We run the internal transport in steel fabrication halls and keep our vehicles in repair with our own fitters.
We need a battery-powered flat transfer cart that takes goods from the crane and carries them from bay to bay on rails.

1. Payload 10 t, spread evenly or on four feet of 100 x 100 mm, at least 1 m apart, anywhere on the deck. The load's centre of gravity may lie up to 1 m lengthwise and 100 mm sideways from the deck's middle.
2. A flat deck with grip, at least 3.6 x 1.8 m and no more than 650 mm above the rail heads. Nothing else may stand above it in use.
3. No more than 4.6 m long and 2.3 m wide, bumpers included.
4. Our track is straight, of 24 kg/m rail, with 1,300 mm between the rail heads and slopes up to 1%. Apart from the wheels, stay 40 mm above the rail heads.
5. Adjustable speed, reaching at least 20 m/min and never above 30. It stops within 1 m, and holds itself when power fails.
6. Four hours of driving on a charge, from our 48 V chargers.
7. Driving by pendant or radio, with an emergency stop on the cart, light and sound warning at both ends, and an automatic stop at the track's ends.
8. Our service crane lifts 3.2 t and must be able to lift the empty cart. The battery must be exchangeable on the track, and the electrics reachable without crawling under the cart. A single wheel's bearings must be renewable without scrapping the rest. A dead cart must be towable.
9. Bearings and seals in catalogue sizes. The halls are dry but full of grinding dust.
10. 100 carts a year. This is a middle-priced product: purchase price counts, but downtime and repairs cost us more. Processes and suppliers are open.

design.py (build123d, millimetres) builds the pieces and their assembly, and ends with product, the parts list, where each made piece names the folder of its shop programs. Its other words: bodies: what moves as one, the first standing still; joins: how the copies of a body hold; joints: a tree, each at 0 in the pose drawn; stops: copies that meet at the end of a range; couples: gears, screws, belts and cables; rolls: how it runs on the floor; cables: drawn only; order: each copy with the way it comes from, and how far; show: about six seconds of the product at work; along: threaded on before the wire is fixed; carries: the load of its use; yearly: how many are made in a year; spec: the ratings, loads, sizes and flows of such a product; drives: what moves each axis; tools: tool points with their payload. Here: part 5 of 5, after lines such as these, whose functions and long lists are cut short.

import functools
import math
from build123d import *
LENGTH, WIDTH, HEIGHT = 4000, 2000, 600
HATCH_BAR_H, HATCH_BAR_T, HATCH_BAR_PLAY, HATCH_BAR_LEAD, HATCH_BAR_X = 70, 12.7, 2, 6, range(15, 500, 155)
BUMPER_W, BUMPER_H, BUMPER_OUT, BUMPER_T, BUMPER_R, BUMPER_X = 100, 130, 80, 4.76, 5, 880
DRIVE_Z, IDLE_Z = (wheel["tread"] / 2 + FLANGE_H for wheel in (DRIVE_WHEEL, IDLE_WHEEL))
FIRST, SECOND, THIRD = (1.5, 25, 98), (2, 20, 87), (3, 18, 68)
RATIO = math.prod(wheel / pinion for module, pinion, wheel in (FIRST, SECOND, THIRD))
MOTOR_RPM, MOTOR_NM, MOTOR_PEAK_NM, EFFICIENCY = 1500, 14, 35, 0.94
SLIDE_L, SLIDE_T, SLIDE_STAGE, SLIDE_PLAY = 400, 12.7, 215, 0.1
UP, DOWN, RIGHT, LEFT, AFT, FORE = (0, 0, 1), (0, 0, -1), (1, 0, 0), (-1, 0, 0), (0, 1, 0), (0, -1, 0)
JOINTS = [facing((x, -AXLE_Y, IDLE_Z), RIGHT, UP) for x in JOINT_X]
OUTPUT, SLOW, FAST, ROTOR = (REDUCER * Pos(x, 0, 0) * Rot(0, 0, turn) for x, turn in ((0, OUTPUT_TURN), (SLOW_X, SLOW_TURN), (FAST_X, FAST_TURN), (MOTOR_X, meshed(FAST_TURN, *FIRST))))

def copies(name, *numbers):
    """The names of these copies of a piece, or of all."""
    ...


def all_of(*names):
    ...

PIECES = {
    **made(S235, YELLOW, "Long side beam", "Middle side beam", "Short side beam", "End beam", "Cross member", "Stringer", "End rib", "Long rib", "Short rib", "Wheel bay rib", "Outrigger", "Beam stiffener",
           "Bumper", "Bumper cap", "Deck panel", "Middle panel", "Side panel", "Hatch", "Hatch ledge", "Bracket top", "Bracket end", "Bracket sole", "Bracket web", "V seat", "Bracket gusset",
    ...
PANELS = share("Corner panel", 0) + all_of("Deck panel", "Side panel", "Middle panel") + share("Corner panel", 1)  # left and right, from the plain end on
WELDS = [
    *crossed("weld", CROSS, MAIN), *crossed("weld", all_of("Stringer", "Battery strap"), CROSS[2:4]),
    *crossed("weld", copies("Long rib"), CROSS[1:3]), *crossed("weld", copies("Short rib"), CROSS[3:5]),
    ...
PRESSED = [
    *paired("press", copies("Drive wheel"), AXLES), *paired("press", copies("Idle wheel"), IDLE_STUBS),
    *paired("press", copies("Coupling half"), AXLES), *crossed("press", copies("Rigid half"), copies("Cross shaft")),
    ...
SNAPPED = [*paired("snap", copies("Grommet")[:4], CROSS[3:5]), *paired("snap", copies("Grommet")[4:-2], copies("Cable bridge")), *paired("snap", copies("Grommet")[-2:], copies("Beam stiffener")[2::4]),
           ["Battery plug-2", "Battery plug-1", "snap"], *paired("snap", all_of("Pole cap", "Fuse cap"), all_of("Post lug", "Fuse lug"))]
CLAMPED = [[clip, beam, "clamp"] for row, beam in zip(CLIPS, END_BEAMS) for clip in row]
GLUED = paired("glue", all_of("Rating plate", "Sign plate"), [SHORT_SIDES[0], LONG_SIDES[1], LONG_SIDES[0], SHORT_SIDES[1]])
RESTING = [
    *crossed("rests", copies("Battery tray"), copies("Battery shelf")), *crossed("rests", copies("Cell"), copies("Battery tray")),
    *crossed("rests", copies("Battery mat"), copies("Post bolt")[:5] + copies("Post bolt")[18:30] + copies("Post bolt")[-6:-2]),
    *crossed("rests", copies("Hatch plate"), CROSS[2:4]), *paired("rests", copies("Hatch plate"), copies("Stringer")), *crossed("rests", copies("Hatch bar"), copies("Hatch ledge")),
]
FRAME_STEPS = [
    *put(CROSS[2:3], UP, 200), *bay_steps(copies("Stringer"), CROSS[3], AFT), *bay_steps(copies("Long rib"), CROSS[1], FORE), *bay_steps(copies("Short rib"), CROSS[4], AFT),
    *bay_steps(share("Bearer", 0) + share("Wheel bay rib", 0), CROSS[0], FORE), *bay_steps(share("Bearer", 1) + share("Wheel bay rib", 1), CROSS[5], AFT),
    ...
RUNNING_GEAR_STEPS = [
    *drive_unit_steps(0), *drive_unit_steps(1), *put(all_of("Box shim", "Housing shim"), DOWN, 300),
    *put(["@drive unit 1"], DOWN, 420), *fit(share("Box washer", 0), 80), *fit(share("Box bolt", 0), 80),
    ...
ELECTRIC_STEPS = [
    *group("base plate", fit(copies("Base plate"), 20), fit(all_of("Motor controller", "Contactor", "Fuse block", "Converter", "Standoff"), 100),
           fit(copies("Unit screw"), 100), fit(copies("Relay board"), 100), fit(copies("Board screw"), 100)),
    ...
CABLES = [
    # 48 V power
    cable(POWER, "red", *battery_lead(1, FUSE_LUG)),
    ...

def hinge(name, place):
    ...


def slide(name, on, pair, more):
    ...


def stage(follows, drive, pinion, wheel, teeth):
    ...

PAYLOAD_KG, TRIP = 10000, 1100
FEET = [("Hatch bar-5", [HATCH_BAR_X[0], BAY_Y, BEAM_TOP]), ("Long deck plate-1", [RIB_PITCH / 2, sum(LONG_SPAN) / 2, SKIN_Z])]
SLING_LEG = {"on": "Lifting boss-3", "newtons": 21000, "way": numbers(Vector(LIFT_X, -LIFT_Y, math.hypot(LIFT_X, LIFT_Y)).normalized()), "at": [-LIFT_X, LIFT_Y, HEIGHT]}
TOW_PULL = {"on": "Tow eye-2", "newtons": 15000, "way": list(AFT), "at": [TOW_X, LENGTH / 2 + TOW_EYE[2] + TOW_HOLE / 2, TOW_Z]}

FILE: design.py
# The middle member of each slide, and the box: what it runs on, the members that latch and stop it, and what moves first
DRAWER = [("left slide", "frame", ["Outer slide-1", "Middle slide-1"], {}), ("right slide", "frame", ["Outer slide-2", "Middle slide-2"], {"after": {"left slide": SLIDE_STAGE}}),
          ("control box", "left slide", ["Middle slide-1", "Inner slide-1"], {"after": {"left slide": SLIDE_STAGE, "right slide": SLIDE_STAGE}})]

product = {
    "name": "Battery rail transfer cart, 10 t",
    "yearly": 100,
    "pieces": PIECES,
    "bodies": {
        "frame": all_of("Main beam", "Cross member"),
        "drive axle": all_of("Long axle", "Short axle", "Cross shaft", "Drive wheel", "Drive wheel key", "Hub key", "Coupling key", "Coupling half", "Rigid half", "Coupling bolt", "Coupling nut",
                             "Lock nut", "Box bearing inner", "Output gear", "Output bearing inner"),
        "slow shaft": all_of("Slow shaft", "Slow wheel", "Slow key", "Slow bearing inner"),
        "fast shaft": all_of("Fast shaft", "Fast wheel", "Fast key", "Fast bearing inner"),
        "motor shaft": all_of("Motor rotor", "Motor pinion", "Motor key", "Pinion washer", "Pinion screw", "Motor bearing inner", "Brake disc", "Motor fan"),
        "idle axle": all_of("Long stub", "Short stub", "Middle shaft", "Flange bolt", "Idle wheel", "Idle wheel key", "Shoulder ring", "Wheel spacer", "End plate",
                            "End plate bolt", "Idle bearing inner"),
        "left slide": copies("Middle slide", 1),
        "right slide": copies("Middle slide", 2),
        "control box": all_of("Control box", "Box end", "Receiver end", "Box pull", "Inner slide", "Slide screw", "Box lid", "Clinch nut", "Lid screw", "Base plate", "Base screw",
                              "Motor controller", "Contactor", "Fuse block", "Converter", "Radio receiver", "Receiver screw", "Unit screw", "Standoff", "Relay board", "Board screw",
                              "Cable gland", "Gland nut", "Isolator", "Isolator knob", "Isolator screw", "Battery gauge", "Gauge ring", "Stop collar", "Stop mushroom", "Stop contacts",
                              "Speed pot", "Pot nut", "Speed knob", "Key collar", "Switch key", "Key contacts", "Pendant socket", "Socket nut", "Charge connector", "Connector screw",
                              "Connector nut") + copies("Panel nut", 3, 4),
    },
    "joins": [*WELDS, *PRESSED, *RESTING, *GLUED, *SNAPPED, *CLAMPED],
    "joints": [hinge("drive axle", OUTPUT), hinge("slow shaft", SLOW), hinge("fast shaft", FAST), hinge("motor shaft", ROTOR), hinge("idle axle", JOINTS[0]),
               *(slide(*member) for member in DRAWER)],
    "stops": [{"joint": name, "at": at, "between": pair} for name, on, pair, more in DRAWER for at in (0, SLIDE_STAGE)],
    "couples": [stage("slow shaft", "drive axle", "Slow shaft", "Output gear", THIRD), stage("fast shaft", "slow shaft", "Fast shaft", "Slow wheel", SECOND),
                stage("motor shaft", "fast shaft", "Motor pinion", "Fast wheel", FIRST)],
    "rolls": {"along": list(AFT), "wheels": [[axle, wheel] for axle, name in (("drive axle", "Drive wheel"), ("idle axle", "Idle wheel")) for wheel in copies(name)], "driven_by": "drive axle"},
    "drives": [{"joint": "drive axle", "by": all_of("Motor stator", "Motor rotor"), "rated": round(MOTOR_NM * RATIO * EFFICIENCY), "peak": round(MOTOR_PEAK_NM * RATIO * EFFICIENCY),
                "speed": round(MOTOR_RPM * 6 / RATIO), "brake": True}],
    "tools": [{"on": "Hatch-2", "at": [HATCH_BAR_X[0], 0, HEIGHT], "payload_kg": PAYLOAD_KG}],
    "carries": [{"on": PANELS + copies("Hatch"), "newtons": round(PAYLOAD_KG * 9.81)}],
    # 48 V: 24 cells of 192 Ah; 55 A rated and 140 A for the seconds of a start, in 25 mm2 leads. Battery plus with its 125 A fuse, battery plug, isolator, contactor, motor controller, battery minus.
    #   The controller (180 A peak) is awake from the key switch. It feeds the motor's three phases, and reads its Hall sensors and the speed pot. Neither pole touches the frame.
    #   The charger, which stands on the floor, plugs in through a 50 A fuse ahead of the isolator.
    # 24 V, 10 A: from the converter behind the isolator, a 10 A fuse and the key switch, with the gauge across its input; 3 A are drawn. It feeds the relay board through a 5 A fuse.
    #   Stop loop: the panel's stop button, the switch on the brake's hand release, the charge relay (opened by a bridge in the charger's plug),
    #   then the pendant's stop button or the stop relay of the radio receiver (0.1 A).
    #   It alone feeds the controller's enable, the contactor's coil (0.5 A) and the brake relay: any break opens the contactor and lets the brake's springs close.
    #   After a break the controller starts only from neutral. A bridge in the pendant's plug hands loop and commands over to the pendant, and the radio is dead until it is pulled.
    #   Forward and reverse relays lock each other out, and each coil runs through the limit switch of the leading end. They give the controller its direction, and nothing else.
    #   The controller holds the contactor in while it is enabled and sound. It lifts the brake (1.7 A; both alarms, 0.25 A each, sound with it) once the motor has torque,
    #   ramps down when the button is let go (2 s: 0.2 m/s2, 0.42 m), and sets the brake at standstill or on a fault. The fan turns on the motor's shaft.
    #   Pendant, transmitter and charger are loose bought units, and aren't drawn.
    "cables": CABLES,
    "order": [*FRAME_STEPS, *RUNNING_GEAR_STEPS, *ELECTRIC_STEPS],
    "show": [{"light": True, "seconds": 0.4}, {"move": {"drive axle": math.degrees(TRIP / DRIVE_Z)}, "seconds": 2.8}, {"move": {"drive axle": 0}, "seconds": 2.8}],
    "spec": {"size": [LENGTH + 2 * BUMPER_OUT, WIDTH, HEIGHT], "grams": 2700000, "volts": 48, "watts": 2200, "run_hours": 4,
             "loads": [*({"on": copy, "newtons": round(PAYLOAD_KG * 9.81 / 4), "way": list(DOWN), "at": at} for copy, at in FEET), SLING_LEG, TOW_PULL]},
}
